**Kick-off: six-wheeled planetary rover prototype**

Our customer is a start-up that runs remote geology for desert research stations. Its first field crew is waiting for a rover that drives, looks around and brings back stones under radio control. We deliver one this year. The crew will repair it themselves with hand tools, far from any workshop.

What it has to do:

- Weigh 27.5 kg with its manipulator, so that two people can lift it into a van.
- Measure no more than 950 mm long and 900 mm wide with the manipulator stowed.
- Drive at 0.8 m/s on the flat, turn on the spot, and climb a firm 25 degree slope.
- Drive for 45 minutes on a charge. The drives run at 22.2 V nominal, to suit the station's chargers.
- Let a 100 mm stone pass under the body on level ground, and keep all six wheels down when one stands 25 mm above or below the others.
- Lift 2 kg at full stretch, and pick a stone off the ground 600 mm ahead of the front wheels. Stones are up to 150 mm wide, and the operator wants to turn them over and watch the grasp.
- Let the crew exchange the whole manipulator for another one in the field.
- Carry the customer's two whip aerials, 280 and 330 mm long with SMA plugs. Their feet must be at least 1.3 m above ground.
- Stop every drive when someone hits a button on the rover or the radio link is lost, and then stay put on that 25 degree slope.

The site is dry, with fine abrasive dust. Nothing exposed should need oil. Rain and washing are outside this prototype's scope.

Layout, processes and suppliers are open. Please come back with a concept, its numbers, and a plain list of whatever falls short.

The designer's answer:

## What the numbers ask for

My mass build-up is wheels and drives 10.6 kg, legs 2.5, tub and power 8.9, mast 1.0 and arm 8.3: about 31 kg. That is over target, so I size everything for 31 kg.

- **Climb:** 306 N × (sin 25° + 0.15 rolling × cos 25°) × 0.1 m / 6 = 2.8 N m a wheel.
- **Turning on the spot:** a wheel carrying 51 N slips at 51 × 0.8 × 0.1 = 4.1 N m.
- **Blow:** 490 N on one wheel, 1.6 times the rover's weight.
- **Arm:** 2 kg at 1.03 m.

## Choosing the layout

| Question | Chosen | Alternative, and why it loses |
|---|---|---|
| Ground contact | Six sprung four-bar legs | Rocker-bogie: climbs well, but is unsprung and needs a differential across the tub |
| Steering | Skid | Steered corner wheels: four more motors on a rover that is already heavy |
| Large arm joints | Worm gears | Servos: the largest chosen holds 5.4 N m continuously; the shoulder needs 43 |
| Tub | Thick plates screwed edge to edge | Folded 2 mm aluminium: lighter per area, but needs brackets and insulation |

Wheels of 200 × 110 mm stand 297 mm apart. The rover is about 840 mm long, and 780 mm wide at the legs' widest position.

The body stands 6 degrees nose-up. The loaded arm at full reach dips the nose by an estimated 7 degrees, which brings the body about level. The price is clearance at the tail.

## Legs that follow the ground

Two wishbones, 140 mm between pins and 45 mm apart, guide each upright. A damper lies on the diagonal. At a middle wheel it moves 0.28 mm per millimetre of wheel travel, so a 34 N/mm spring gives 34 × 0.28² = 2.7 N/mm at the wheel. Three rod lengths suit the pitched body. The least travel is 28 mm, at the rear upward and the front downward.

The lower wishbone is 15 mm thick because it also takes the damper's thrust. The upper is 12 mm. Dry polymer bushes run on hardened pins. The dampers hold oil, though, and their bare rods need gaiters against dust, which aren't in the model yet.

The 490 N blow puts about 490 / 0.3 = 1,600 N on the damper, midway along an upper inner pin that spans 80 mm: 1,600 × 80 / 4 / 21 = 1,500 MPa, about where hardened 420 yields. This pin must be thicker or held closer to the damper.

## Wheel drives that hold on a slope

Each 42 mm gearmotor lies on the wheel's axis. A separate stub axle in two bushes takes the side force, and the keyed motor shaft passes on torque only. A black sleeve carries heat away and keeps dust out. At the front wheels the leads leave it 9 mm above the axis: from the axis they would loop in under the tub's edges at about 95 mm, 5 mm too low for the stone. The two front motors are ordered with their leads at that place. The spring-applied brake holds 0.1 × 61 = 6.1 N m at the wheel; parking at 25 degrees needs 2.2.

## An arm that locks itself

Turret, shoulder and elbow share one gearbox design: a single-start worm, module 1.5, and a 50-tooth bronze wheel. The lead angle is atan(1.5/20) = 4.3 degrees, so the joints hold without brakes. The greased gear passes on only 33%. The shoulder motor therefore gives 47 / (50 × 0.33) = 2.8 N m of its rated 3.5.

| Axis | Needs, N m | Rated, N m |
|---|---|---|
| Wheel, climbing | 2.8 | 5.2 |
| Turret, on 25° plus the body's 6° | 22 | 28 |
| Shoulder | 43 | 47 |
| Elbow | 15 | 28 |
| Wrist pitch | 4.6 | 5.4 |
| Wrist roll | 0.6 | 1.2 |
| Camera pan, tilt | under 0.6 | 1.2 |

The shoulder's 43 N m is 20 from the payload and about 23 from the arm itself. At its 70 N m peak, the gear pushes each shaft bush with 70 / 0.0375 / cos 20° / 2 = 990 N, or 7 MPa. The 35 mm square tube sees 43,000 / 2,150 = 20 MPa.

The grip servo's 3 N m is shared by two geared fingers. At the tips, 92 mm out, each presses with about 16 N. With rubber at 0.8 friction that holds 26 N, against the stone's 20. A stone carried near people's feet wants twice its weight, so the grip drive must hold 3 × 40 / 26 = 4.6 N m. Dust lowers that friction, so it must be measured before the drive is chosen.

The arm stands on four posts, 76 mm apart lengthwise. The shoulder's 43 N m puts 43 / 0.076 / 2 = 280 N on each, and fitted sleeves lead it into the tub's sides.

## Making one rover

For one rover I avoid moulds. Most plates come off a router.

| Pieces | Material | Process and what it asks |
|---|---|---|
| Tub plates, wishbones, uprights, most arm cheeks | PC | Routed; round inside corners, threads in the edges |
| Covers, battery strap | PC, 3 mm | Cut flat, bent hot; relief at the folds |
| Palm, pan platform; joint washers, damper spacers | Acetal | Routed; turned |
| Tool plate, turret plate, drive cheek, barrels, fingers, hatches | Aluminium 6061-T6 | Milled; bearing seats in one set-up |
| Carriers, motor sleeves | Aluminium 6061-T6 | Turned, the front sleeves' outlets off-centre; anodised black |
| Arm tubes, mast | Aluminium 6061-T6 | Sawn, drilled in a jig |
| Joint shafts, axles, locating sleeves | Stainless 303 | Turned |
| Hinge pins | Stainless 420 | Hardened, ground |
| Worms | 42CrMo4 | Turned; thread hardened, polished |
| Leg springs | Spring steel | Coiled, closed ends |
| Camera housing, battery cap, turret guard, loom posts | PA12 | Sintered from powder |

Wheels, dampers, gearmotors, servos, worm wheels, bushes, cameras, radios and batteries are bought.

## Power, stop and cables

The 22.2 V, 12 Ah pack feeds the drives; an 11.1 V pack feeds control and radio. The stop button and a watchdog sit in the contactor's coil circuit; the controller must let the watchdog drop out when the radio link is lost. Either one cuts motors and servos, and the wheel brakes close. Without current the fingers can drop a stone and a loaded wrist can sink, so both need a self-locking gear or a spring-applied brake, which adds weight to the arm.

A 24-way slip ring inside the turret's spindle carries the arm's circuits. The loom crosses shoulder and elbow in free loops on the left, held on posts. At the wrist the leads coil 1¾ turns round the neck, to follow the roll.

## Assembly and exchanging the arm

Floor, frames and sides come first, then legs with their drive units, boards, deck and covers. The arm is built complete on its tool plate and slides in at the open nose. Four wing screws hold it, and two plugs are reached through a belly hatch. Nose plate, mast and wheels follow. An exchange needs only hand tools, a new cable tie and thread locker that is safe on plastics.

## Check against the brief

| Target | Verdict |
|---|---|
| 27.5 kg | **Missed:** about 31 kg. The wheel motors with brakes (4.1 kg) and bronze wheels (1.6 kg) are the places to save, but would have to lose over half. Question to the customer: may it stay at 31 kg plus what the new grip and wrist drives add, about 16 kg for each of the two people? |
| 950 × 900 mm | Met: about 840 × 780 |
| 0.8 m/s | Met on paper: 88 rpm gives 0.92 |
| Turn on the spot | Torque met: 5.2 against 4.1 N m; soil to be tested |
| Climb 25° | Torque met; tyre grip to be tested |
| 45 minutes at 22.2 V | Met on paper: even a steady climb draws about 11 A, and the pack allows 16 |
| 100 mm stone | Not yet shown under the tub. As drawn: 111 mm at the tail's screw heads, and about 95 + 9 = 104 mm under its edges, where the front wheel drives' leads loop in, but only about 100 mm at the middle drives' leads. Tyre squash comes off that, so the middle leads must run higher and the loaded height be measured. Beside the tub the wheel drives hang down to 64 mm, so the operator must steer a stone between them |
| One wheel ±25 mm | Met with the arm stowed: 28 mm at the worst leg. **Missed** with the loaded arm stretched forward: the dip of 7 degrees leaves a rear wheel about 13 mm downward and a front one about 18 mm upward. The dampers need at least (25 − 13) × 0.28 = 3.4 mm more stroke. Each further degree of dip takes another 5 mm at the wheel, or 1.4 mm of stroke, so the dip must be measured before the stroke is fixed; room for it is to be checked |
| 2 kg at full stretch | Not yet shown at the joints: the shoulder has only 9% in hand, on an estimated arm weight. The centre of a 150 mm stone can lie 25 mm further out, which leaves 8% there and 6% at the wrist: to be tested. The grip falls short until its drive holds 4.6 N m, and the added weight of the grip and wrist drives must fit into these margins: the arm is to be weighed |
| Ground pick-up at 600 mm | Met: about 700 mm, before the nose dips |
| 150 mm stones, turned and watched | Opening met: about 175 mm. The hand rolls ±180°, and a camera rolls with it. A round stone that wide is held by friction alone, behind its widest point: to be tested. A solid one weighs about 4.8 kg, beyond the arm's 2 kg. Question to the customer: how heavy are the widest stones? |
| Exchange of manipulator | Met, for manipulators built on the same tool plate and plugs |
| Aerial feet at 1.3 m | Met: 1.49 m |
| Stop and hold | Button: met by circuit and brake torque, except at grip and wrist. Lost link: not shown until the controller's software drops the watchdog out. Both to be tested |
| Repair with hand tools | Met for what is screwed, clipped or plugged. Not shown for pressed bushes and soldered arm motor leads: tool kit and spare units must be settled |
| Dust | **Missed** at the oil dampers until their rods are covered; the rest to be tested |

Trade-offs I accept:

- The deck stops short of the front frame, and the arm's tool plate braces it instead. The rover must not drive without a tool plate.
- The mast's foot is open inside its socket and can collect dust.
- The turret's worm bush is awkward to reach during assembly.
- The whole structure still needs a load test.

Open points, which the model that follows doesn't show yet:

- Grip and wrist drives, damper stroke and gaiters, upper inner pins, the middle leads and the customer's answers on weight and stones hold up its release.
- The worm barrels have thin walls beside their screw holes, down to 1 mm at the locating sleeves and 0.6 mm where the drilled holes end beside the worm's bore. Their stress under the worm's peak thrust, 70 / 0.0375 = 1,870 N, must be worked out first.

design.py (build123d, millimetres) builds the pieces and their assembly, and ends with product, the parts list, where each made piece names the folder of its shop programs. Its other words: bodies: what moves as one, the first standing still; joins: how the copies of a body hold; joints: a tree, each at 0 in the pose drawn; stops: copies that meet at the end of a range; loops: pins that close a linkage; couples: gears, screws, belts and cables; followers: pushed along until they touch; rolls: how it runs on the floor; springs: their two ends; order: each copy with the way it comes from, and how far; show: about six seconds of the product at work; along: threaded on before the wire is fixed; yearly: how many are made in a year; spec: the ratings, loads, sizes and flows of such a product; drives: what moves each axis; tools: tool points with their payload; harnesses: wires and cables with their ends, holds and runs, cut to length; tolerances: datums, sizes and fits that matter, by piece. Part 1 of 4:

FILE: design.py
"""Six-wheeled planetary rover: sprung four-bar legs, a folding five-axis arm with gripper and camera head, and a radio mast."""

import math
from collections import defaultdict
from contextlib import contextmanager

from build123d import *


# Sizes of the body count as if it stood level: x forward from the middle axle, y to the left, z from the ground.
NOSE_UP = 6
AXLE_GAP = 295
STATIONS = (-AXLE_GAP, 0, AXLE_GAP)
CORNER = 3.5  # inside corners of routed plates
END_PLAY = 0.1
EDGE_BREAK = 0.4
PITCH = {3: 0.5, 4: 0.7, 5: 0.8, 6: 1.0}
CLEAR = {3: 3.4, 4: 4.5, 5: 5.5, 6: 6.6}
TAPPING_PILOT = 2.3  # for tapping screws of 2.9
WASHERS = {3: (3.2, 7, 0.5), 4: (4.3, 9, 0.8), 5: (5.3, 10, 1)}  # ISO 7089: bore, outside, thick

# Flanged polymer bushes to ISO 3547, in H7 seats: bore, outside, length, flange across, flange thick
PIN_BUSH = (6, 8, 8, 12, 1)
LONG_PIN_BUSH = (6, 8, 15, 12, 1)
WORM_BUSH = (10, 12, 9, 18, 1)
AXLE_BUSH = (14, 16, 10, 22, 1)
JOINT_BUSH = (25, 28, 7.5, 35, 1.5)
BUSH_OVERSIZE = 0.06

# Tub
TAIL_X, NOSE_X = -420, 380
TUB_Y = 102  # half the inside width
BELLY_Z, DECK_Z = 157, 250
FLOOR_T, SIDE_T, DECK_T, FRAME_T = 6, 6, 6, 10
FLOOR_Z = BELLY_Z + FLOOR_T
FRAME_OFFSET, FRAME_POST, FRAME_BAR = 45, 22, 15
FRAME_XS = [x + way * FRAME_OFFSET for x in STATIONS for way in (-1, 1)]
END_XS = (TAIL_X + FRAME_T / 2, NOSE_X - FRAME_T / 2)
POST_Y = TUB_Y - FRAME_POST / 2
SIDE_SCREW_Z, END_SCREW_ZS, END_SCREW_Y = 200, (178, 218), 60
SIDE_SCREWS = [(x, SIDE_SCREW_Z) for x in FRAME_XS] + [(x, z) for x in END_XS for z in END_SCREW_ZS]
FLOOR_SCREWS = [(x, way * y) for xs, y in ((FRAME_XS, POST_Y), (END_XS, END_SCREW_Y)) for x in xs for way in (-1, 1)]
DECK_SCREWS = [(x, way * POST_Y) for x in FRAME_XS[:-1] for way in (-1, 1)]
DECK_END = FRAME_XS[-2] + FRAME_T / 2
GROMMET_XS, GROMMET_Z, GROMMET_D = (-205, 95, 205), 200, 10  # motor leads
BOW_Z = 240  # the sides' upper edge ahead of the deck, under the wing screws' wings
HATCH, HATCH_OPENING, HATCH_T = (84, 160), (72, 136), 3  # in the belly
HATCH_SCREWS, INSERT_D = [(x, y) for x in (-22, 22) for y in (-74, 74)], 4
SEAL, SEAL_SQUEEZE = 10, 3  # foam between deck and tool plate

# Legs
LINK, LINK_GAP = 140, 45
UPPER_LINK_T, LOWER_LINK_T = 12, 15  # the lower wishbone also takes the damper's thrust
PIVOT_Y, PIVOT_Z = 120, 178  # the lower inner pin
PIN_RISE = 36  # the lower outer pin above the axle
TRAVEL = 40  # of a middle wheel, each way
ROD_ENDS = {"rear": ("Short damper rod", -6), "middle": ("Damper rod", 0), "front": ("Long damper rod", 5)}  # they shift the stroke, so that each leg keeps a third of it both ways
PIN_D, PIN_HOLE, CLIP_D, CLIP_T = 5.96, 6, 5, 0.7
EAR_W, EAR_R = 14, 8
UPRIGHT_W, UPRIGHT_T = 56, 15
INNER_EAR = FRAME_OFFSET + FRAME_T / 2 + PIN_BUSH[4] + END_PLAY
OUTER_EAR = UPRIGHT_W / 2 + PIN_BUSH[4] + END_PLAY
EYE_D, EYE_W = 11, 12  # damper
SPRING_SEAT, SPRING_FITTED, SPRING_FREE, SPRING_D, SPRING_WIRE, SPRING_COILS = 42, 55, 58.5, 23, 3.5, 6  # 34 N/mm
HELPER_FITTED, HELPER_WIRE, DIVIDER_T, DIVIDER_SPIGOT = 10, 1.4, 2, 3  # the helper spring keeps the leg spring seated while a wheel hangs
PISTON_AT, PISTON_T, DAMPER_CAP = 100, 5, 73

# Wheel ends, along the axle from the middle of the upright
TYRE_D, TYRE_W, BEAD_D, LIP_D, RIM_W = 200, 110, 130, 138, 100
WHEEL_AT, WEB_AT, HUB_AT, HUB_END, CROSS_PIN_AT = 75, 71, 50.2, 67, 55
TREAD_PITCHES, SPOKES, HEX = 18, 6, 24
HUB_FLATS, HUB_BORE = HEX - 0.1, 12  # milled to slide into the rim's hexagon
DRIVE_D, DRIVE_LENGTH, DRIVE_FACE, DRIVE_PCD = 42, 112, 9.5, 35  # 42 mm planetary gearmotor
CARRIER_D, CARRIER_PCD = 72, 60
CARRIER_FLANGE, CARRIER_BODY, CARRIER_END = 13.5, 28.5, 49
BUSH_SEAT, FELT_D, FELT_T = (21.5, 45), 24, 5
THRUST_AT, THRUST_D = BUSH_SEAT[1] + AXLE_BUSH[4] + END_PLAY, 18  # the ring between outer bush and hub
AXLE_D, AXLE_END_D, AXLE_BORE, AXLE_THREAD = 13.95, 11.98, 25, 9
DRIVE_KEY, AXLE_KEYWAY = (3, 5.2), (5.4, 33)  # the gearmotor's key: wide, its top from the axis; the keyway: its floor from the axis, its end
BRAKE_D, BRAKE_LENGTH = 32, 12  # on the motor's rear shaft
SLEEVE_D, SLEEVE_BACK, SLEEVE_BOSS_D, SLEEVE_END = 45, -118, 22, -125
OUTLET_RISE = 9  # of the front motors' leads above the axis, so that a stone passes under them

# Covers. A facet is (the facet that it folds from, its corners on the sheet's middle): the first two lie on the fold, the last sets its slope.
COVER_T, COVER_R, FOLD_RELIEF = 3, 3, 2
FOOT_Z = DECK_Z + COVER_T / 2
WALL_Y, FOOT_Y = -62, -38  # inner walls and feet
SIDE_COVER = [
    (None, [(-53, WALL_Y, 310), (-63, -200, 253), (39, -168, 251), (29, WALL_Y, 297)]),
    (0, [(-63, -200, 253), (-53, WALL_Y, 310), (-105, -73, 298), (-136, -132, 271), (-139, -155, 261)]),
    (0, [(29, WALL_Y, 297), (39, -168, 251), (130, -204, 257), (98, WALL_Y, 314)]),
    (2, [(98, WALL_Y, 314), (130, -204, 257), (232, -124, 260), (268, -102, 259), (255, -80, 269), (238, -99, 267), (230, WALL_Y, 283)]),
    (0, [(-34, WALL_Y, 307), (10, WALL_Y, 300), (10, WALL_Y, FOOT_Z), (-34, WALL_Y, FOOT_Z)]),
    (4, [(-34, WALL_Y, FOOT_Z), (10, WALL_Y, FOOT_Z), (10, FOOT_Y, FOOT_Z), (-34, FOOT_Y, FOOT_Z)]),
    (3, [(149, WALL_Y, 302), (200, WALL_Y, 290), (200, WALL_Y, FOOT_Z), (149, WALL_Y, FOOT_Z)]),
    (6, [(149, WALL_Y, FOOT_Z), (200, WALL_Y, FOOT_Z), (200, FOOT_Y, FOOT_Z), (149, FOOT_Y, FOOT_Z)]),
]
SIDE_COVER_SCREWS = [(x, -46) for x in (-24, 0, 160, 190)]
SPINE_Y = 54  # under the arm, its ends
SPINE_COVER = [
    (None, [(-126, -SPINE_Y, 295), (116, -SPINE_Y, 299), (116, SPINE_Y, 299), (-126, SPINE_Y, 295)]),
    (0, [(-126, -SPINE_Y, 295), (-126, SPINE_Y, 295), (-126, SPINE_Y, FOOT_Z), (-126, -SPINE_Y, FOOT_Z)]),
    (1, [(-126, -32, FOOT_Z), (-126, 32, FOOT_Z), (-150, 32, FOOT_Z), (-150, -32, FOOT_Z)]),
    (0, [(116, -SPINE_Y, 299), (116, SPINE_Y, 299), (116, SPINE_Y, FOOT_Z), (116, -SPINE_Y, FOOT_Z)]),
    (3, [(116, -32, FOOT_Z), (116, 32, FOOT_Z), (140, 32, FOOT_Z), (140, -32, FOOT_Z)]),
]
SPINE_SCREWS = [(x, y) for x in (-142, 132) for y in (-22, 22)]
RIDGE, EAVE = (72, 319), (205, 246)  # y and z of a tail cover's upper and lower edge
TAIL_COVER = [
    (None, [(-376, -RIDGE[0], RIDGE[1]), (-417, -EAVE[0], EAVE[1]), (-284, -EAVE[0], EAVE[1]), (-249, -177, 261), (-257, -146, 278), (-272, -139, 282), (-270, -90, 309), (-279, -RIDGE[0], RIDGE[1])]),
    (0, [(-249, -177, 261), (-284, -EAVE[0], EAVE[1]), (-243, -212, 253), (-183, -192, 273), (-183, -157, 282), (-207, -117, 287), (-206, -166, 274), (-228, -189, 263)]),
    (1, [(-207, -121, 286), (-206, -162, 275), (-231, -170, 277), (-238, -148, 284)]),
]
RIB_XS, RIB_T, RIB_Y = (-356, -292), 8, 160  # ribs under the tail covers
RIB_SCREW_YS, RIB_FOOT_Y = (88, 138), 70

# Electrics
PACK = (44, 90, 170)  # drive battery
PACK_X = TAIL_X + FRAME_T + 0.5 + PACK[0] / 2
PACK_TOP = FLOOR_Z + PACK[2]
CAP_SCREW_Y, CAP_SKIRT = 34, 16
LOGIC_PACK = (79.5, 120, 50)
STRAP_W, STRAP_SCREW_Y = 30, 76
STANDOFF, TALL_STANDOFF, BOARD_T = 8, 15, 1.6  # the power board stands taller, as its fuses hang under it
BOARD_Z, POWER_Z = FLOOR_Z + STANDOFF, FLOOR_Z + TALL_STANDOFF
DRIVER_BOARD, POWER_BOARD, CONTROL_BOARD = (120, 56), (90, 154), (76, 130)
DRIVER_AT = [(122, -64), (122, 0), (122, 64)]
POWER_AT, CONTROL_AT = (-192, 0), (-98, 0)
HATCH_XS = (POWER_AT[0], STATIONS[-1] + 2)  # under the fuses, and under the arm's plugs
STOP_AT, STOP_HOLE = (-186, 68), 22.5  # IEC 60947 panel hole
ISOLATOR_AT, TERMINALS = (-258, 55), (-24, 14)
CHARGE_AT, CHARGE_DEEP = (-215, -56), 18
LEAD_HOLE, MAST_HOLE = (-229, -8), (-165, -70)
PLUG_Y, PLUG_T, PLUG_SCREWS = 56, 2, [(40, 170), (70, 170)]
PLUG_WINDOWS = {"power": (7, 203), "signal": (8, 187)}  # Micro-Fit panel housings: ways in a row, height
MOUNT, MOUNT_H = 12.5, 3.6
LOOM_HOLE, LOOM_HOLE_D = (60, -47), 18  # in the drive cheek, from the shoulder
LOOM_Y, LOOM_FOOT_T, LOOM_SCREWS = 45, 3, [(0, -10), (0, 10)]  # posts hold the loops at shoulder and elbow so far to the left, clear of flanges and nuts
TURRET_POST, FOREARM_POST = Pos(16, -31) * Rot(0, 0, 117), Pos(-10, 39) * Rot(0, 0, 105)  # from shoulder and elbow, x along the loom
ARM_POSTS = {"arm front": (-225, 15), "arm rear": (-285, 30)}  # on the upper arm: from the shoulder, degrees turned up toward the elbow

# Worm gearbox of turret, shoulder and elbow: z along the joint, x along the worm, which lies at -y
MODULE, WHEEL_TEETH, WHEEL_W, WORM_PITCH_D, BACKLASH = 1.5, 50, 14, 20, 0.2
WHEEL_PITCH_D = MODULE * WHEEL_TEETH
CENTRES = (WHEEL_PITCH_D + WORM_PITCH_D) / 2
LEAD = math.pi * MODULE
WHEEL_D, WHEEL_HUB_D, WHEEL_HUB_END, WHEEL_SET_AT = 79.5, 40, 15.8, 11.5
WORM_HALF, WORM_NECK_D, WORM_JOURNAL_D, WORM_BORE = 14, 16, 9.96, 20
MOTOR_KEY, WORM_KEYWAY = (2, 3.8), (4, -18.5)  # as DRIVE_KEY and AXLE_KEYWAY
THRUST_BEARING, RACE_T = (10, 18, 5.5), 1.5  # F10-18M: bore, outside, high
BARREL, BARREL_HALF, BARREL_BORE, BARREL_FLOOR = 35, 30, 24, 21
BARREL_SCREWS = [(2, -61), (-14, -61), (25, -37.5)]
DOWEL_D, DOWEL_DEEP, BARREL_THREAD = 6, 3, 11.1  # locating sleeves round those screws
BARREL_BEVEL, WHEEL_SLOTS, SLOT_W = (12, 7), ((56, 4), (44, 11)), 17
FLANGE_T, FLANGE_SCREW, FLANGE_THREAD, MOTOR_SINK = 10, 13.75, 8, 4
SPIGOT, SPIGOT_D = 1.5, BARREL_BORE - 0.05
ARM_MOTOR_D, ARM_MOTOR_LENGTH, ARM_MOTOR_PCD = 32, 92, 26
SHAFT_D, SHAFT_BORE, SHAFT_FLANGE_D, SHAFT_FLANGE_T, SHAFT_PCD = 24.95, 16, 56, 4, 44
KEY, KEY_AT = (8, 5, 28), 1.7  # DIN 6885-3, form B
KEY_SEAT, KEYWAY_TO = 9.4, 14.6
POT_D, POT_T, POT_SOCKET_ANGLE = 54, 9.5, 25
POT_SCREWS = [(-16, 16), (16, 16)]
GUARD_R, GUARD_T, GUARD_SPAN, GUARD_LAP = 42, 1, (-44, 224), (-30, 90)  # degrees: from barrel to barrel, and where it lies on the cheeks
GUARD_SCREW_ANGLES, GUARD_HALF, LEAD_NOTCH = (-18, 80), BARREL / 2 - END_PLAY, (10, 7)  # the notch: degrees, deep

# Turret
TURRET_X = 324
TOOL_Z, TOOL_T, LOWER_T = 238, 10, 6
NOTCH_RELIEF = 5  # the cutter runs out beside each notch of the tool plate, so that its floor is flat
TOOL_POST, TOOL_POST_XS, TOOL_POST_ZS = (15, 20), (284, 360), (191, 209)  # section; where each post is sleeved to the tub's side
TOOL_POSTS = [(x, way * (TUB_Y - TOOL_POST[1] / 2)) for x in TOOL_POST_XS for way in (-1, 1)]
TOOL_SLEEVES = [(x, z) for x in TOOL_POST_XS for z in TOOL_POST_ZS]
PILLARS, PILLAR_D, PILLAR_THREAD = [(-24, 44), (30, 40)], 12, 10
TURRET_POT_TURN = 90 - POT_SOCKET_ANGLE  # its lead leaves between the pillars
TURRET_WHEEL_Z = TOOL_Z - TOOL_T - BARREL / 2
TURRET_PLATE_Z = TOOL_Z + JOINT_BUSH[4] + SHAFT_FLANGE_T
TURRET_T, TURRET_SCREW_XS, CHEEK_SKIRT = 8, (-38, -18, 18, 32), 2.5
TURRET_DOWEL, TURRET_DOWEL_XS, TURRET_DOWEL_DEEP = (4, 20), (-28, 25), 9  # in the drive cheek's foot
DOWEL_SEAT_DEEP, DRILL_POINT = TURRET_DOWEL_DEEP + 1, 0.3 * TURRET_DOWEL[0]  # their reamed holes in the turret plate
SIGHT_SLOT, SIGHT_AT, SIGHT_T = (46, 7), (22, -27), 2  # in the right cheek, from the shoulder
SIGHT_SCREWS = [(SIGHT_AT[0] + way * x, SIGHT_AT[1] + z) for x, z in ((14, 9), (29, -3)) for way in (-1, 1)]
SLIP_RING, SLIP_FLANGE_T, SLIP_SCREWS = (15.9, 62), 2, [(0, -17), (0, 17)]  # a capsule in the spindle's bore: across, long
SLIP_ROTOR, STAY_T, STAY_RELIEF, STAY_SCREWS = (12, 9), 3, 0.8, [(-8, -20), (8, -20)]  # its rotor: across, over the flats

# Arm
SHOULDER_X, SHOULDER_Z = 282, 320
ARM_SLOPE, FOREARM_SLOPE = 4, 12
ARM_TUBE, FOREARM_TUBE, TUBE_WALL, TUBE_CORNER = 35, 25, 1.5, 2.5
ARM_TUBE_SPAN, ARM_TUBE_Z = (-417, -46), -10  # from the shoulder
ELBOW = (-484, 69)
CHEEK_T, FORK_T, FORK_Y = 6, 8, 27.5
FORK_PLAY = 0.15  # at each washer of shoulder and elbow
SHOULDER_BOLTS, ELBOW_BOLTS = (-100, -160), (-405, -360)
BUFFER_AT, BUFFER_H = -66, 22  # the folded wrist's rest, on the right shoulder cheek
TUBE_SLEEVE_D = 8  # fitted through cheeks and tube, round those bolts
HEEL = (-47, 70)  # the forearm tube's rear end, from the elbow
FOREARM_LENGTH = 333
HEEL_BOLTS, WRIST_BOLTS = (14, 60, 112), (304, 326)

# Wrist and gripper, from the heel
BIG_SERVO, MID_SERVO, SERVO = (70, 38, 45), (58.5, 33.5, 44), (46.5, 28.5, 34)  # pitch; grip; roll, pan and tilt
BIG_NOSE, MID_NOSE, SERVO_NOSE, HORN_T = 18, 13.75, 11.25, 3
BIG_HORN_PCD, HORN_PCD = 19, 14
PITCH_STALL, GRIP_STALL, SERVO_STALL = 27, 10.6, 4.1  # N m
GRIP_TORQUES, SERVO_TORQUES = (3, 7.8), (1.2, 3)  # N m: without end, and at the current limit that is set
BIG_SERVO_SCREWS = [(x, y) for x in (-26, -46) for y in (-13, 13)]
SERVO_BACK_SCREWS = [(x, y) for x in (6, -11) for y in (-10, 10)]
SERVO_FRONT_SCREWS = [(x, y) for x in (-16, -30) for y in (-10, 10)]
WRIST_AT, WRIST_HALF, THIN_T, THICK_T = 386, 18, 5, 8
CROSS_AT = 22  # the cross plate, from the wrist's axis
YOKE_Y = BIG_SERVO[2] / 2 + HORN_T
YOKE_SCREW_ZS = (-12, 12)
ROLL_AT = CROSS_AT + THICK_T + SERVO[2]
ROLL_COLLAR, ROLL_END, ROLL_PLATE_T, NECK_D = (0.5, 4), 35, 6, 34  # the roll bearing, from its servo's face
ROLL_SEATS = (ROLL_COLLAR[1] + END_PLAY + JOINT_BUSH[4], ROLL_END - END_PLAY - JOINT_BUSH[4])
HORN_RECESS, DOG_HOLE, ROLL_THREAD = (21, 3.3), (5.7, 7.5), 9  # in the roll spindle: across, up to
YOKE_SCREWS = [(x, z) for x in (CROSS_AT + THICK_T / 2, ROLL_AT + ROLL_SEATS[0] + ROLL_PLATE_T / 2) for z in YOKE_SCREW_ZS]
HAND_AT = ROLL_AT + ROLL_END
COIL_R, COIL_SPAN, COIL_EIGHTHS = 25, (-20, -2.3), 14  # the hand's leads, wound round the neck: at their ties, from the palm, eighths of a turn
EYE_CAMERA, EYE_CAMERA_LENGTH, EYE_CAMERA_Z = 22, 16, 50
FINGER_MODULE, FINGER_TEETH, FINGER_LENGTH, FINGER_OPEN, FINGER_SWING = 2.5, 14, 90, 15, 62
FINGER_Y = FINGER_MODULE * FINGER_TEETH / 2
FINGER_X = THICK_T + FINGER_Y + FINGER_MODULE
FINGER_Z, POST_THREADS = 25, (7, 11)  # the fingers lie on top of the hand, under the camera's line of sight
PALM_FOOT, PALM_TOP, PALM_SPAN, PALM_SCREW_YS = FINGER_Z - HORN_T - MID_SERVO[2], 11, (-27, 33), (-19, 3, 25)
PAD, PAD_LENGTH, PAD_T, TIP_W = 24, 22, 5, 14
HOOK, HEEL_SLOPE = 40, 5  # a finger's two pads form a vee: their slopes when it is shut
PAD_GROOVES = (5, 4, 1.2)  # count, pitch, size

# Camera head, from the heel
POST_SPAN, POST_TOP, POST_SCREW_XS = (47, 71), 90, (53, 65)
PAN_AT, PAN_HUB = 32, 17
HEAD_W, HEAD_DEEP, TILT_Z = 96, 44, 75
HOUSING, HOUSING_WALL, LID_T = (70, 56, 57), 2.5, 5  # along the view, high, along the tilt axis
LID_SCREWS = [(x, y) for x in (-30, 30) for y in (-23, 23)]

# Mast
MAST_X, MAST_Y = -160, -170
MAST_D, MAST_SPAN = 30, (300, 1506)
SOCKET_D, SOCKET_WALL, SOCKET_SPAN = 33.7, 1.6, (176, 440)
SOCKET_BOLT_ZS = (320, 400)
CLAMP_ZS, CLAMP_T, CLAMP_SCREW_X = (186, 236), 12, 14
CLAMP_SCREWS = [(MAST_X + way * CLAMP_SCREW_X, z) for z in CLAMP_ZS for way in (-1, 1)]
MAST_POST_W, MAST_POST_T = 60, 15  # inside the tub
MAST_POST_SCREWS = [(MAST_X + way * 23, MAST_POST_T / 2 - TUB_Y) for way in (-1, 1)]
ACCESS_D, ACCESS_SINK, HEAD_SEAT = 6.5, 7.6, TUBE_WALL + 0.3  # the units' screws go in through the mast's far wall
TAPE_ZS, TAPE_W, TAPE_T, MAST_LOOM_D = (424, 576, 1000, 1288), 38, 0.4, 5.6
# What the mast carries: size (out from the mast, across, high), height, bearing
MODEM = ((12, 26, 60), 1462, 20)
TRANSMITTER = ((16, 26, 52), 1400, 200)
MAST_CAMERA = ((13, 26, 50), 1334, -20)
RECEIVER = ((14, 34, 30), 1238, 235)
WHIPS = [((-19, -9), 280), ((5, 21), 330)]  # place on the aerial plate, length
AERIAL_T, AERIAL_SCREWS = 2, [(0, -7), (0, 7)]
SMA_D, SMA_PITCH, SMA_SPAN, SMA_FLANGE = 6.35, 0.706, (-10, 7), 2  # bulkhead adapter, 1/4-36 UNS
CAP_T = 4

UP = (Align.CENTER, Align.CENTER, Align.MIN)
DOWN = (Align.CENTER, Align.CENTER, Align.MAX)
X, Y, Z = Vector(1, 0, 0), Vector(0, 1, 0), Vector(0, 0, 1)


# ---------------------------------------------------------------- features


def on(origin, z, x=None):
    """A place at origin whose z points along z."""
    return Location(Plane(origin, x_dir=x, z_dir=z))


def ring_of(pcd, count=4, start=45):
    return [polar(pcd / 2, start + 360 * k / count) for k in range(count)]


def polar(radius, angle):
    return (radius * math.cos(math.radians(angle)), radius * math.sin(math.radians(angle)))


def both_sides(half):
    """The corners of an outline that is symmetric about x = 0, from those of its right half."""
    return half + [(-p[0], *p[1:]) for p in reversed(half)]


def outline(corners, radius=CORNER):
    """A face through corners (x, y) or (x, y, radius), rounded."""
    points = [Vector(*c[:2]) for c in corners]
    arcs = []
    for k, (corner, p) in enumerate(zip(corners, points)):
        r = corner[2] if len(corner) > 2 else radius
        a, b = (points[k - 1] - p).normalized(), (points[(k + 1) % len(points)] - p).normalized()
        half = math.radians(a.get_angle(b)) / 2
        arcs.append((p + a * r / math.tan(half), p + (a + b).normalized() * (r / math.sin(half) - r), p + b * r / math.tan(half)))
    edges = []
    for arc, following in zip(arcs, arcs[1:] + arcs[:1]):
        if (arc[0] - arc[2]).length > 1e-6:
            edges.append(Edge.make_three_point_arc(*arc))
        if (arc[2] - following[0]).length > 1e-6:
            edges.append(Edge.make_line(arc[2], following[0]))
    return Face(Wire(edges))


def span(x0, y0, x1, y1):
    return [(x0, y0), (x1, y0), (x1, y1), (x0, y1)]


def chamfered(d, start, end, inside=False):
    """The profile of a turned face, with both its edges broken."""
    edge = d + 2 * EDGE_BREAK * (1 if inside else -1)
    return [(edge, start), (d, start + EDGE_BREAK), (d, end - EDGE_BREAK), (edge, end)]


def plate(corners, thickness, radius=CORNER, z=0, mode=Mode.ADD):
    extrude(Pos(0, 0, z) * outline(corners, radius), thickness, dir=Z, mode=mode)


def turned(profile, mode=Mode.ADD):
    """Revolves a profile of (diameter, z) about z."""
    revolve(Face(Wire.make_polygon([(d / 2, 0, z) for d, z in profile])), Axis.Z, mode=mode)


def holes(d, points):
    with Locations(*points):
        Hole(d / 2)


def bores(d, depth, places):
    with Locations(*places):
        Cylinder(d / 2, depth, align=DOWN, mode=Mode.SUBTRACT)


def tapped(size, depth, places):
    """Blind threads, drilled three pitches deeper."""
    bores(size, depth, places)
    bores(size - PITCH[size], depth + 3 * PITCH[size], places)


def countersunk(size, places):
    """For screws to ISO 10642."""
    with Locations(*places):
        CounterSinkHole(CLEAR[size] / 2, 1.12 * size, counter_sink_angle=90)


def small_socket(place):
    """JST GH, up to four ways."""
    with Locations(place):
        Box(6.6, 4.6, 4, align=DOWN, mode=Mode.SUBTRACT)


def blind_keyway(key, keyway, start):
    """On the +x side, from the bore's mouth into a cross hole in which the tool runs out."""
    (wide, _), (floor, end) = key, keyway
    plate(span(0, -wide / 2, floor, wide / 2), end - start, 0, z=start, mode=Mode.SUBTRACT)
    bores(wide + 1, 10, [on((10, 0, end), X)])


def board_holes(size):
    return [(a * (size[0] / 2 - 5), b * (size[1] / 2 - 5)) for a in (-1, 1) for b in (-1, 1)]


def flank(module, teeth, radius, backlash):
    """Half the angle that an involute tooth of 20 degrees covers at a radius."""
    pitch, pressure = module * teeth / 2, math.radians(20)
    local = math.acos(min(1, pitch * math.cos(pressure) / radius))
    return math.degrees((math.pi * module / 2 - backlash) / (2 * pitch) + math.tan(pressure) - pressure - math.tan(local) + local)


def folds(facets):
    """For a bent sheet: each facet's plane and face, trimmed for its folds, and each fold's geometry."""
    planes, faces, bends = [], [], []
    for parent, corners in facets:
        points = [Vector(p) for p in corners]
        if parent is not None:
            points[:2] = [p.project_to_plane(planes[parent]) for p in points[:2]]
        along = (points[1] - points[0]).normalized()
        onward = (points[-1] - points[0] - along * along.dot(points[-1] - points[0])).normalized()
        normal = along.cross(onward)
        face = Face(Wire.make_polygon([p.project_to_plane(Plane(points[0], z_dir=normal)) for p in points]))
        if parent is not None:
            middle, length = (points[0] + points[1]) / 2, (points[1] - points[0]).length
            out = planes[parent].z_dir.cross(along)
            if faces[parent].is_inside(middle + out):
                out, normal = -out, -normal
            angle = math.atan2(onward.dot(planes[parent].z_dir), onward.dot(out))
            setback = (COVER_R + COVER_T / 2) * math.tan(abs(angle) / 2)
            strip = lambda n, reach: Solid.make_box(reach, 2 * setback, 2, Plane(middle - along * reach / 2 - n.cross(along) * setback - n, along, n))
            faces[parent] = faces[parent].cut(strip(planes[parent].z_dir, length + 50)).faces().sort_by(SortBy.AREA)[-1]
            face = face.cut(strip(normal, length + 20)).faces().sort_by(SortBy.AREA)[-1]
            bends.append(dict(parent=parent, middle=middle, along=along, out=out, onward=onward, angle=angle, setback=setback, length=length - 2 * FOLD_RELIEF))
        planes.append(Plane(points[0], along, normal))
        faces.append(face)
    return planes, faces, bends


def bent_sheet(facets):
    """Thickens each facet, and joins it to the one that it folds from by a round bend."""
    planes, faces, bends = folds(facets)
    for plane, face in zip(planes, faces):
        add(Solid.extrude(face.translate(plane.z_dir * -COVER_T / 2), plane.z_dir * COVER_T))
    for bend in bends:
        inside = planes[bend["parent"]].z_dir * math.copysign(1, bend["angle"])
        start = bend["middle"] - bend["out"] * bend["setback"]
        section = Face.make_rect(bend["length"], COVER_T, Plane(start, bend["along"], bend["out"]))
        revolve(section, Axis(start + inside * (COVER_R + COVER_T / 2), bend["out"].cross(inside)), math.degrees(abs(bend["angle"])))


# ---------------------------------------------------------------- tub and covers

STANDOFFS = [(x + u, y + v) for size, (x, y) in [(DRIVER_BOARD, at) for at in DRIVER_AT] + [(CONTROL_BOARD, CONTROL_AT)] for u, v in board_holes(size)]
TALL_STANDOFFS = [(POWER_AT[0] + u, POWER_AT[1] + v) for u, v in board_holes(POWER_BOARD)]
INSERTS = [(x + u, v) for x in HATCH_XS for u, v in HATCH_SCREWS]
STRAP_SCREWS = [(STATIONS[0], way * STRAP_SCREW_Y) for way in (-1, 1)]
ROOF = Vector(RIDGE[1] - EAVE[1], EAVE[0] - RIDGE[0]).normalized()


def under_roof(y):
    """Height of a tail cover's underside."""
    return RIDGE[1] - (y - RIDGE[0]) * ROOF.X / ROOF.Y - COVER_T / 2 / ROOF.Y


def roof_screws(way):
    return [on((x, way * y, under_roof(y)), (0, way * ROOF.X, ROOF.Y)) * Pos(0, 0, COVER_T) for x in RIB_XS for y in RIB_SCREW_YS]


def make_floor():
    with BuildPart() as floor:
        plate(span(TAIL_X, -TUB_Y, NOSE_X, TUB_Y), FLOOR_T, 1)
        holes(CLEAR[4], FLOOR_SCREWS + MAST_POST_SCREWS)
        holes(CLEAR[5], TOOL_POSTS)
        holes(3, STANDOFFS + TALL_STANDOFFS + STRAP_SCREWS)
        holes(INSERT_D, INSERTS)
        with BuildSketch(), Locations(*((x, 0) for x in HATCH_XS)):
            RectangleRounded(*HATCH_OPENING, 6)
        extrude(amount=FLOOR_T, mode=Mode.SUBTRACT)
    return floor.part


def make_belly_hatch():
    """It is also the skid under the fuses and the arm's plugs, so its screws lie flush."""
    with BuildPart() as hatch:
        plate(span(-HATCH[0] / 2, -HATCH[1] / 2, HATCH[0] / 2, HATCH[1] / 2), HATCH_T, 8)
        countersunk(3, [(x, y, HATCH_T) for x, y in HATCH_SCREWS])
    return hatch.part


def make_deck_seal():
    with BuildPart() as seal:
        Box(SEAL, 2 * (TUB_Y - FRAME_POST), SEAL, align=UP)
    return seal.part


def make_side():
    # The windows are sealed with silicone round the frames' ears, as are the deck's grommets round their looms
    with BuildPart() as side:
        plate([(TAIL_X, BELLY_Z), (NOSE_X, BELLY_Z), (NOSE_X, BOW_Z), (DECK_END + 15, BOW_Z), (DECK_END + 5, DECK_Z), (TAIL_X, DECK_Z)], SIDE_T)
        for x in FRAME_XS:
            for z in (PIVOT_Z, PIVOT_Z + LINK_GAP):
                plate(span(x - FRAME_T / 2 - 0.2, z - EAR_R - CORNER, x + FRAME_T / 2 + 0.2, z + EAR_R + CORNER), SIDE_T, mode=Mode.SUBTRACT)
        holes(CLEAR[4], SIDE_SCREWS + CLAMP_SCREWS)
        holes(DOWEL_D, TOOL_SLEEVES)
        holes(GROMMET_D, [(x, GROMMET_Z) for x in GROMMET_XS])
    return side.part


def make_frame():
    """A U across the tub, whose ears carry the inner hinge pins."""
    top, tip, upper = DECK_Z - DECK_T, PIVOT_Y + EAR_R, PIVOT_Z + LINK_GAP
    ear = lambda z: [(TUB_Y, z - EAR_R), (tip, z - EAR_R, EAR_R), (tip, z + EAR_R, EAR_R), (TUB_Y, z + EAR_R)]
    with BuildPart() as frame:
        plate(both_sides([(TUB_Y, FLOOR_Z, 1), *ear(PIVOT_Z), *ear(upper), (TUB_Y, top, 1), (TUB_Y - FRAME_POST, top, 1), (TUB_Y - FRAME_POST, FLOOR_Z + FRAME_BAR, 20)]), FRAME_T, 2.2)
        for way in (-1, 1):
            holes(PIN_HOLE, [(way * PIVOT_Y, PIVOT_Z), (way * PIVOT_Y, upper)])
            tapped(4, 13, [on((way * TUB_Y, SIDE_SCREW_Z, FRAME_T / 2), X * way), on((way * POST_Y, top, FRAME_T / 2), Y), on((way * POST_Y, FLOOR_Z, FRAME_T / 2), -Y)])
        holes(3, PLUG_SCREWS)
    return frame.part


def make_plug_plate():
    """Holds the two sockets at which the arm is unplugged."""
    with BuildPart() as panel:
        plate(span(PLUG_Y - 22, FLOOR_Z + 1, PLUG_Y + 20, 213), PLUG_T)
        holes(CLEAR[3], PLUG_SCREWS)
        for ways, z in PLUG_WINDOWS.values():
            with Locations((PLUG_Y, z)):
                Box(3 * ways + 1.4, 7.4, PLUG_T, align=UP, mode=Mode.SUBTRACT)
    return panel.part


def end_threads():
    for way in (-1, 1):
        tapped(4, 13, [on((way * TUB_Y, z, FRAME_T / 2), X * way) for z in END_SCREW_ZS] + [on((way * END_SCREW_Y, FLOOR_Z, FRAME_T / 2), -Y)])


def make_nose_plate():
    with BuildPart() as nose:
        plate(span(-TUB_Y, FLOOR_Z, TUB_Y, TOOL_Z), FRAME_T, 1)
        end_threads()
    return nose.part


def make_tail_plate():
    """Its tongue backs the drive battery and carries the battery's cap."""
    top = PACK_TOP - CAP_SKIRT
    with BuildPart() as tail:
        plate(both_sides([(TUB_Y, FLOOR_Z, 1), (TUB_Y, DECK_Z, 1), (PACK[1] / 2 + 12, DECK_Z, 10), (PACK[1] / 2, top)]), FRAME_T)
        end_threads()
        tapped(4, 13, [on((way * CAP_SCREW_Y, top, FRAME_T / 2), Y) for way in (-1, 1)])
    return tail.part


def make_deck():
    rear, bay_x, bay_y = TAIL_X + FRAME_T, PACK_X + PACK[0] / 2 + 0.5, PACK[1] / 2 + 0.5
    with BuildPart() as deck:
        plate([(rear, -TUB_Y, 1), (DECK_END, -TUB_Y, 1), (DECK_END, TUB_Y, 1), (rear, TUB_Y, 1), (rear, bay_y), (bay_x, bay_y), (bay_x, -bay_y), (rear, -bay_y)], DECK_T)
        holes(CLEAR[4], DECK_SCREWS + MAST_POST_SCREWS + [(x, way * RIB_FOOT_Y) for x in RIB_XS for way in (-1, 1)])
        holes(3, SPINE_SCREWS + [(x, way * y) for x, y in SIDE_COVER_SCREWS for way in (-1, 1)])
        holes(STOP_HOLE, [STOP_AT, ISOLATOR_AT, CHARGE_AT, LEAD_HOLE, MAST_HOLE])
    return deck.part


def make_cover_rib():
    with BuildPart() as rib:
        plate(both_sides([(RIB_Y, DECK_Z), (RIB_Y, under_roof(RIB_Y)), (RIDGE[0], under_roof(RIDGE[0])), (RIDGE[0] - 22, DECK_Z + 12, 12)]), RIB_T)
        for way in (-1, 1):
            tapped(4, 12, [on((way * RIB_FOOT_Y, DECK_Z, RIB_T / 2), -Y)])
            tapped(3, 8, [on((way * y, under_roof(y), RIB_T / 2), (way * ROOF.X, ROOF.Y, 0)) for y in RIB_SCREW_YS])
    return rib.part


def make_right_cover():
    with BuildPart() as cover:
        bent_sheet(SIDE_COVER)
        holes(CLEAR[3], SIDE_COVER_SCREWS)
    return cover.part


def make_left_cover():
    return mirror(make_right_cover(), Plane.XZ)


def make_right_tail_cover():
    with BuildPart() as cover:
        bent_sheet(TAIL_COVER)
        holes(CLEAR[3], roof_screws(-1))
    return cover.part


def make_left_tail_cover():
    return mirror(make_right_tail_cover(), Plane.XZ)


def make_spine_cover():
    with BuildPart() as cover:
        bent_sheet(SPINE_COVER)
        holes(CLEAR[3], SPINE_SCREWS)
    return cover.part


# ---------------------------------------------------------------- legs


def wishbone(thick, tip, waist):
    """Pins along x at y = 0 and y = LINK; tip: from a pin to its ear's end; waist: the corners inside the right leg, from the wheel to the cross bar and on to the tub."""
    inner, outer = INNER_EAR + EAR_W, OUTER_EAR + EAR_W
    leg = [(INNER_EAR, -tip, 1), (inner, -tip, 1), (inner, 20, 20), (outer, LINK - 20, 20), (outer, LINK + tip, 1), (OUTER_EAR, LINK + tip, 1)]
    with BuildPart() as link:
        plate(both_sides(waist[1] + leg + waist[0]), thick, 5, z=-thick / 2)
        holes(PIN_BUSH[1], [on((0, y, 0), X) for y in (0, LINK)])
    return link.part


def make_lower_wishbone():
    """Its cross bar bows toward the tub, to let the motor rise between its legs."""
    return wishbone(LOWER_LINK_T, EAR_R, ([(OUTER_EAR, LINK - 22, 20), (46, 42, 8), (17, 19)], [(29, 5), (37, 11), (INNER_EAR, 11, CORNER)]))


def make_upper_wishbone():
    return wishbone(UPPER_LINK_T, EAR_R - 1, ([(OUTER_EAR, LINK - 15)], [(12, LINK - 33, 8), (34, LINK - 42, 8), (INNER_EAR, 18, 20)]))


def make_upright():
    r, half, top = CARRIER_D / 2, UPRIGHT_W / 2, PIN_RISE + LINK_GAP + EAR_R
    with BuildPart() as upright:
        plate(both_sides([(r, -r, r), (r, 12, 12), (half, 23), (half, top, 1)]), UPRIGHT_T, z=-UPRIGHT_T / 2)
        plate(span(-EYE_W / 2 - 0.5, PIN_RISE - 9.5, EYE_W / 2 + 0.5, PIN_RISE + 20), UPRIGHT_T, z=-UPRIGHT_T / 2, mode=Mode.SUBTRACT)
        holes(SLEEVE_D, [(0, 0)])
        holes(4, ring_of(CARRIER_PCD))
        holes(PIN_HOLE, [on((0, y, 0), X) for y in (PIN_RISE, PIN_RISE + LINK_GAP)])
    return upright.part


def hinge_pin(ear):
    """With a groove to DIN 6799 outside each ear."""
    g = ear + EAR_W + END_PLAY
    end = [(PIN_D, g), (CLIP_D, g), (CLIP_D, g + CLIP_T + 0.05), (PIN_D, g + CLIP_T + 0.05), (PIN_D, g + 2.3), (PIN_D - 1, g + 2.8), (0, g + 2.8)]
    with BuildPart() as pin:
        turned([(d, -z) for d, z in reversed(end)] + end)
    return pin.part


def make_inner_pin():
    return hinge_pin(INNER_EAR)


def make_outer_pin():
    return hinge_pin(OUTER_EAR)


def ring(bore, outside, length):
    with BuildPart() as part:
        turned(span(bore, 0, outside, length))
    return part.part


def make_damper_spacer():
    return ring(6.2, 14, FRAME_OFFSET - FRAME_T / 2 - EYE_W / 2 - 2 * END_PLAY)


def damper_length(drop):
    """Eye to eye, with the outer pins so far below the inner ones."""
    return math.hypot(math.sqrt(LINK**2 - drop**2), drop + LINK_GAP)


def link_drop(length):
    """The converse of damper_length."""
    return (length**2 - LINK**2 - LINK_GAP**2) / (2 * LINK_GAP)


LEVEL_DROP = PIVOT_Z - PIN_RISE - TYRE_D / 2
STROKE = [damper_length(LEVEL_DROP + way * TRAVEL) for way in (-1, 1)]


def damper_eye():
    with Locations(on((0, 0, 0), X)):
        Cylinder(EYE_D / 2, EYE_W)
        Hole(PIN_HOLE / 2)


def make_damper_body():
    shut, open_ = (length - PISTON_AT for length in STROKE)
    with BuildPart() as body:
        turned([(0, 3.5), (7, 3.5), (7, 11), (16, 13), (16, 22), (14, 22), (14, DAMPER_CAP), (15, DAMPER_CAP), (15, 96), (4.1, 96), (4.1, open_), (11.1, open_), (11.1, shut - PISTON_T), (0, shut - PISTON_T)])
        damper_eye()
    return body.part


def damper_rod(row):
    """Its eye at z = 0."""
    seat, piston = SPRING_SEAT + ROD_ENDS[row][1], PISTON_AT + ROD_ENDS[row][1]
    with BuildPart() as rod:
        turned([(0, 3.5), (7, 3.5), (7, seat - 7), (SPRING_D, seat - 2), (SPRING_D, seat), (15.5, seat), (15.5, seat + 3), (4, seat + 3), (4, piston), (11, piston), (11, piston + PISTON_T), (0, piston + PISTON_T)])
        damper_eye()
    return rod.part


def make_damper_collar():
    return ring(14, SPRING_D, 5)  # it screws along the body, and the slotted seat comes off the rod to let the spring on


def make_spring_divider():
    """Slides on the damper between the two springs; the leg spring's end coil is pushed onto its spigot. Under the rover's weight its sleeve stands on the collar."""
    seat, spigot = HELPER_FITTED + DIVIDER_T, SPRING_D - 2 * SPRING_WIRE + 0.08
    with BuildPart() as divider:
        turned([(14.2, 0), (18, 0), (18, HELPER_FITTED), (SPRING_D, HELPER_FITTED), (SPRING_D, seat), (spigot, seat), (spigot, seat + DIVIDER_SPIGOT), (14.2, seat + DIVIDER_SPIGOT)])
    return divider.part


def make_helper_spring():
    return ring(SPRING_D - 2 * HELPER_WIRE, SPRING_D, HELPER_FITTED)  # the room that its coils take


def make_leg_spring():
    return ring(SPRING_D - 2 * SPRING_WIRE, SPRING_D, SPRING_FITTED)  # the room that its coils take


# ---------------------------------------------------------------- wheel ends


def make_carrier():
    """Takes the gearmotor's 25 mm pilot and four M4, and both axle bushes."""
    back, (inner, outer), seat = UPRIGHT_T / 2, BUSH_SEAT, AXLE_BUSH[1]
    with BuildPart() as carrier:
        turned([(51, back), (CARRIER_D, back), (CARRIER_D, CARRIER_FLANGE), (45, CARRIER_FLANGE), (45, CARRIER_BODY), (27, CARRIER_BODY), (27, CARRIER_END - 0.5), (26, CARRIER_END), (FELT_D, CARRIER_END), (FELT_D, outer),
                (seat + 1, outer), (seat, outer - 0.5), (seat, inner + 0.5), (seat + 1, inner), (25, inner), (25, DRIVE_FACE + 0.5), (26, DRIVE_FACE), (51, DRIVE_FACE)])
        holes(CLEAR[4], ring_of(CARRIER_PCD) + ring_of(DRIVE_PCD, start=0))
    return carrier.part


def motor_sleeve(rise):
    """The motor's heat sink: a closed cup, slid on with heat paste, whose collar is trapped between upright and carrier. rise: of the leads' outlet above the axis."""
    d, bore, floor, seat = SLEEVE_D - 0.2, DRIVE_D + 0.1, DRIVE_FACE - DRIVE_LENGTH - BRAKE_LENGTH - 1, SLEEVE_END + SIDE_T
    with BuildPart() as sleeve:
        turned([(0, SLEEVE_BACK), (d - 3, SLEEVE_BACK), (d, SLEEVE_BACK + 1.5), (d, UPRIGHT_T / 2),
                (50, UPRIGHT_T / 2), (50, DRIVE_FACE), (bore, DRIVE_FACE), (bore, floor), (0, floor)])
        with Locations((0, rise, SLEEVE_END + 1)):
            Cylinder(SLEEVE_BOSS_D / 2, SLEEVE_BACK - SLEEVE_END - 1, align=UP)
        with Locations((0, rise, SLEEVE_END)):
            Cone(SLEEVE_BOSS_D / 2 - 1, SLEEVE_BOSS_D / 2, 1, align=UP)
        bores(GROMMET_D + 6, floor - seat, [(0, rise, floor)])
        bores(GROMMET_D, seat - SLEEVE_END, [(0, rise, seat)])
    return sleeve.part


def make_motor_sleeve():
    return motor_sleeve(0)


def make_front_motor_sleeve():
    return motor_sleeve(OUTLET_RISE)


def axle_profile():
    start, collar, end = DRIVE_FACE + 2.5, BUSH_SEAT[0] - AXLE_BUSH[4] - END_PLAY, WEB_AT - 0.5
    return [(0, start), (22, start), (22, collar), (AXLE_D, collar), (AXLE_D, THRUST_AT - 0.3), (AXLE_D - 0.6, THRUST_AT), (AXLE_END_D, THRUST_AT), (AXLE_END_D, end - 0.5), (AXLE_END_D - 1, end), (0, end)]


def make_stub_axle():
    """The gearmotor's keyed shaft slides in it, and so takes no side force of the wheel."""
    (_, start), *_, (_, end) = axle_profile()
    with BuildPart() as axle:
        turned(axle_profile())
        bores(8, AXLE_BORE, [on((0, 0, start), -Z)])
        blind_keyway(DRIVE_KEY, AXLE_KEYWAY, start)
        holes(3, [on((0, 0, CROSS_PIN_AT), Y)])
        bores(6, AXLE_THREAD, [(0, 0, end)])
        bores(5, AXLE_THREAD + 2, [(0, 0, end)])
    return axle.part


def make_wheel_hub():
    with BuildPart() as hub:
        with BuildSketch(Plane.XY.offset(HUB_AT)):
            RegularPolygon(HUB_FLATS / 2, 6, major_radius=False)
        extrude(amount=HUB_END - HUB_AT)
        turned([(0, HUB_AT), (HUB_BORE + 2 * EDGE_BREAK, HUB_AT), (HUB_BORE, HUB_AT + EDGE_BREAK), (HUB_BORE, HUB_END), (0, HUB_END)], Mode.SUBTRACT)
        holes(3, [on((0, 0, CROSS_PIN_AT), Y)])
    return hub.part


def make_felt_ring():
    """The hub squeezes it by a sixth."""
    return ring(THRUST_D, FELT_D, FELT_T)


def make_thrust_ring():
    """Between the axle's shoulder and the hub. It leads inward side force into the outer bush's flange, inside the felt."""
    return ring(12.1, THRUST_D, HUB_AT - THRUST_AT)

def make_rim():
    """A deep-dished rim with six split spokes, for a 24 mm hexagon."""
    a, b = WHEEL_AT - RIM_W / 2, WHEEL_AT + RIM_W / 2
    with BuildPart() as rim:
        turned([(12.2, HUB_AT + 1), (36, HUB_AT + 1), (38, WEB_AT - 7), (BEAD_D - 4, WEB_AT - 1), (BEAD_D - 4, WEB_AT + 6), (38, WEB_AT), (12.2, WEB_AT)])
        with BuildSketch(Plane.XY.offset(HUB_AT)):
            RegularPolygon(HEX / 2 + 0.05, 6, major_radius=False)
        extrude(amount=HUB_END - HUB_AT, mode=Mode.SUBTRACT)
        window, slit = outline([(22, 0, 4), (57, -18, 5), (57, 18, 5)]), outline([(31, -1.6), (58, -4), (58, 4), (31, 1.6)], 1.5)
        for k in range(2 * SPOKES):
            extrude(Rot(0, 0, 180 / SPOKES * k) * (slit if k % 2 else window), b, dir=Z, mode=Mode.SUBTRACT)
        turned([(BEAD_D - 3, a), (LIP_D, a), (LIP_D, a + 3), (BEAD_D, a + 3), (BEAD_D, b - 3), (LIP_D, b - 3), (LIP_D, b), (BEAD_D - 3, b), (BEAD_D - 6, b - 5), (BEAD_D - 6, a + 5)])
    return rim.part


def tyre_section(crown, wall, bead):
    """Crown radius, half width at the side wall and at the bead."""
    half = [(BEAD_D / 2, bead, 0), (LIP_D / 2 + 0.5, bead, 0), (LIP_D / 2 + 3, wall, 3), (crown - 17, wall, 0), (crown - 8, wall - 5, 0), (crown - 2.5, wall - 17.5, 0), (crown, 17.5, 0)]
    return Plane.XZ * outline([(r, WHEEL_AT + z, f) for r, z, f in half + [(r, -z, f) for r, z, f in reversed(half)]])


def make_tyre():
    """Rows of knobs in chevrons, which wrap round the shoulders."""
    r, half = TYRE_D / 2, TYRE_W / 2
    knobs = [[(-12, 0.6), (8, 0.6), (18, 15), (-2, 15)], [(0, 20), (19, 20), (27, 34), (9, 34)], [(-20, 40), (-1, 40), (2, 53.5), (-16, 53.5)]]
    tread = Solid.revolve(Rot(0, 0, -45) * tyre_section(r, half + 2, RIM_W / 2 - 3), 90, Axis.Z)
    with BuildPart() as tyre:
        revolve(tyre_section(r - 5, half, RIM_W / 2 - 3), Axis.Z)
        blocks = []
        for way in (-1, 1):
            for knob in knobs:
                for k in range(TREAD_PITCHES):
                    turn = Rot(0, 0, 360 / TREAD_PITCHES * (k + way / 4))
                    prism = Solid.extrude(Face(Wire.make_polygon([(r - 19, y, WHEEL_AT + way * z) for y, z in knob])), X * 20)
                    blocks.append(turn * tread.intersect(prism).solids()[0])
        add(blocks)
        revolve(tyre_section(r - 8, half - 3, RIM_W / 2 - 7), Axis.Z, mode=Mode.SUBTRACT)
    return tyre.part


def make_tyre_insert():
    with BuildPart() as insert:
        revolve(tyre_section(TYRE_D / 2 - 8, TYRE_W / 2 - 3, RIM_W / 2 - 7), Axis.Z)
    return insert.part


def gearmotor(d, length, head, pilot, shaft, screw, pcd, brake=False):
    """Planetary head and motor can, behind the mounting face at z = 0."""
    with BuildPart() as motor:
        turned([(shaft + 0.1, 2), (pilot - 0.05, 2), (pilot - 0.05, 0), (d, 0), (d, -head), (d - 2, -head), (d - 2, -head - 2), (d - 0.6, -head - 2), (d - 0.6, 2 - length), (d - 4, -length), (0, -length), (0, -12), (shaft + 0.1, -12)])
        bores(screw, 8, ring_of(pcd, start=0))
        if brake:
            turned(span(0, -length - BRAKE_LENGTH, BRAKE_D, -length))
    return motor.part


def gearmotor_shaft(d, key):
    """With the parallel key that comes in it."""
    wide, top = key
    with BuildPart() as shaft:
        turned([(0, -11.9), (d - 0.02, -11.9), (d - 0.02, 19.5), (d - 1, 20), (0, 20)])
        with BuildSketch(Plane.YZ), Locations((0, 11)):
            SlotOverall(16, wide - 0.02, rotation=90)
        extrude(amount=top)
    return shaft.part


def make_wheel_motor():
    return gearmotor(DRIVE_D, DRIVE_LENGTH, 46, 25, 8, 4, DRIVE_PCD, brake=True)


def make_wheel_motor_shaft():
    return gearmotor_shaft(8, DRIVE_KEY)


# ---------------------------------------------------------------- worm gearbox


def make_arm_motor():
    return gearmotor(ARM_MOTOR_D, ARM_MOTOR_LENGTH, 36, WORM_BUSH[1], 6, 3, ARM_MOTOR_PCD)


def make_arm_motor_shaft():
    return gearmotor_shaft(6, MOTOR_KEY)


def make_worm_barrel():
    half, end, top = BARREL / 2, BARREL_HALF, BARREL / 2 - CENTRES
    mouth = on((-end, -CENTRES, 0), -X, Y)
    with BuildPart() as barrel:
        plate([(-end, top), (-end, top - BARREL), (BARREL_BEVEL[0], top - BARREL), (end, top - BARREL + BARREL_BEVEL[1]), (end, top)], BARREL, 0, z=-half)
        bores(BARREL_BORE, end + BARREL_FLOOR, [mouth])
        holes(WORM_BUSH[1], [mouth])
        for length, depth in WHEEL_SLOTS:
            extrude(on((0, top, 0), Y, X) * outline(span(-length / 2, -SLOT_W / 2, length / 2, SLOT_W / 2)), depth, dir=-Y, mode=Mode.SUBTRACT)
        tapped(3, FLANGE_THREAD, [mouth * Pos(a * FLANGE_SCREW, b * FLANGE_SCREW) for a in (-1, 1) for b in (-1, 1)])
        seats = [on((x, y, way * half), Z * way) for x, y in BARREL_SCREWS for way in (-1, 1)]
        tapped(4, BARREL_THREAD, seats)
        bores(DOWEL_D, DOWEL_DEEP, seats)
    return barrel.part


def make_motor_flange():
    """Takes the gearmotor's 12 mm pilot and four M3; its spigot enters the barrel."""
    with BuildPart() as flange:
        plate(span(-BARREL / 2, -BARREL / 2, BARREL / 2, BARREL / 2), FLANGE_T, 1)
        Cylinder(SPIGOT_D / 2, FLANGE_T + SPIGOT, align=UP)
        holes(WORM_BUSH[1], [(0, 0)])
        holes(CLEAR[3], span(-FLANGE_SCREW, -FLANGE_SCREW, FLANGE_SCREW, FLANGE_SCREW) + ring_of(ARM_MOTOR_PCD, start=0))
        bores(6, MOTOR_SINK + SPIGOT, [(x, y, FLANGE_T + SPIGOT) for x, y in ring_of(ARM_MOTOR_PCD, start=0)])
    return flange.part


THRUST_SEATS = (SPIGOT + WORM_BUSH[4] - BARREL_HALF, BARREL_FLOOR - WORM_BUSH[4])
WORM_SHOULDERS = [seat + way * (THRUST_BEARING[2] + END_PLAY / 2) for seat, way in zip(THRUST_SEATS, (1, -1))]


def make_housing_race():
    return ring(THRUST_BEARING[0] + 0.2, THRUST_BEARING[1], RACE_T)


def make_thrust_bearing():
    """The shaft race with cage and balls."""
    bore, outside, high = THRUST_BEARING
    with BuildPart() as bearing:
        turned([(bore + 1, RACE_T + 0.03), (outside - 1, RACE_T + 0.03), (outside - 1, high - RACE_T), (outside - 0.2, high - RACE_T), (outside - 0.2, high), (bore, high), (bore, high - RACE_T), (bore + 1, high - RACE_T)])
    return bearing.part


def fitted_sleeve(bore, d, length):
    """For reamed holes. It takes the shear, and stops the screw before it crushes the plastic."""
    d, length = d - 0.02, length - END_PLAY
    with BuildPart() as sleeve:
        turned([(bore, 0), (d - 0.6, 0), (d, 0.3), (d, length - 0.3), (d - 0.6, length), (bore, length)])
    return sleeve.part


def make_locating_sleeve():
    return fitted_sleeve(4.2, DOWEL_D, CHEEK_T + DOWEL_DEEP)


def worm_profile():
    (a, b), j, tip = WORM_SHOULDERS, WORM_JOURNAL_D, WORM_PITCH_D + 2 * MODULE
    return [(0, a - 14.5), (j - 0.6, a - 14.5), (j, a - 14.2), (j, a), (WORM_NECK_D, a), (WORM_NECK_D, -WORM_HALF), (tip, 2 - WORM_HALF), (tip, WORM_HALF - 2), (WORM_NECK_D, WORM_HALF), (WORM_NECK_D, b), (j, b), (j, b + 14.5), (j - 1, b + 15), (0, b + 15)]


def worm_gap(radius):
    """Half the width of the thread's groove."""
    return LEAD / 4 + (radius - WORM_PITCH_D / 2) * math.tan(math.radians(20))


def make_worm():
    """Single start, right hand."""
    root, over = WORM_PITCH_D / 2 - 1.25 * MODULE, WORM_PITCH_D / 2 + 1.2 * MODULE
    section = Face(Wire.make_polygon([(root, 0, -worm_gap(root)), (over, 0, -worm_gap(over)), (over, 0, worm_gap(over)), (root, 0, worm_gap(root))]))
    groove = Solid.sweep(section, Edge.make_helix(LEAD, LEAD, WORM_PITCH_D / 2), is_frenet=True)
    with BuildPart() as worm:
        turned(worm_profile())
        for k in range(-4, 4):
            add(Pos(0, 0, k * LEAD) * Rot(0, 0, 90) * groove, mode=Mode.SUBTRACT)
        bores(6, WORM_BORE, [on((0, 0, worm_profile()[0][1]), -Z)])
        blind_keyway(MOTOR_KEY, WORM_KEYWAY, worm_profile()[0][1])
    return worm.part


def keyway():
    plate(span(0, -KEY[0] / 2, KEYWAY_TO, KEY[0] / 2), BARREL, 0, z=-BARREL / 2, mode=Mode.SUBTRACT)


def wheel_gap(z):
    """A tooth gap's section at the height z, about +x: what the worm's thread sweeps as the two turn together."""
    pitch, tip, root = WHEEL_PITCH_D / 2, WORM_PITCH_D / 2 + 1.2 * MODULE, WORM_PITCH_D / 2 - 1.3 * MODULE
    inner, outer = (CENTRES - math.sqrt(r**2 - z**2) for r in (tip, root + 0.2))
    thread = [(CENTRES - math.sqrt(r**2 - z**2), (LEAD + BACKLASH) / 2 - worm_gap(r), LEAD * math.asin(z / r) / math.tau) for r in (root + (tip - root) * k / 60 for k in range(61))]

    def edge(radius, way):
        passes = [(side * math.sqrt(max(0, radius**2 - y**2)), y, half + way * lean) for y, half, lean in thread if y <= radius + 1e-6 for side in (-1, 1)]
        return Vector(*polar(radius, way * math.degrees(max(math.atan2(x, y) - (x - flank) / pitch for x, y, flank in passes))), z)

    a, b = ([edge(inner + (min(outer, WHEEL_D / 2 + 0.3) - inner) * k / 2, way) for k in range(3)] for way in (-1, 1))
    return Wire([Edge.make_spline(a), Edge.make_line(a[2], b[2]), Edge.make_spline(b[::-1]), Edge.make_line(b[0], a[0])])


def make_worm_wheel():
    """Its throat wraps the worm, so that the flanks bear along a line."""
    bore, half = JOINT_BUSH[0], WHEEL_W / 2
    gap = Solid.make_loft([wheel_gap((half + 0.2) * k / 3) for k in range(-3, 4)])
    with BuildPart() as wheel:
        turned([(bore + 1, -half), (WHEEL_D, -half), (WHEEL_D, half), (WHEEL_HUB_D, half), (WHEEL_HUB_D, WHEEL_HUB_END), (bore + 1, WHEEL_HUB_END), (bore, WHEEL_HUB_END - 0.5), (bore, 0.5 - half)])
        Torus(CENTRES, WORM_PITCH_D / 2 - MODULE, mode=Mode.SUBTRACT)
        add([Rot(0, 0, 360 / WHEEL_TEETH * (k + 0.5) - 90) * gap for k in range(WHEEL_TEETH)], mode=Mode.SUBTRACT)
        keyway()
        bores(4, 8, [on((WHEEL_HUB_D / 2, 0, WHEEL_SET_AT), X)])
    return wheel.part
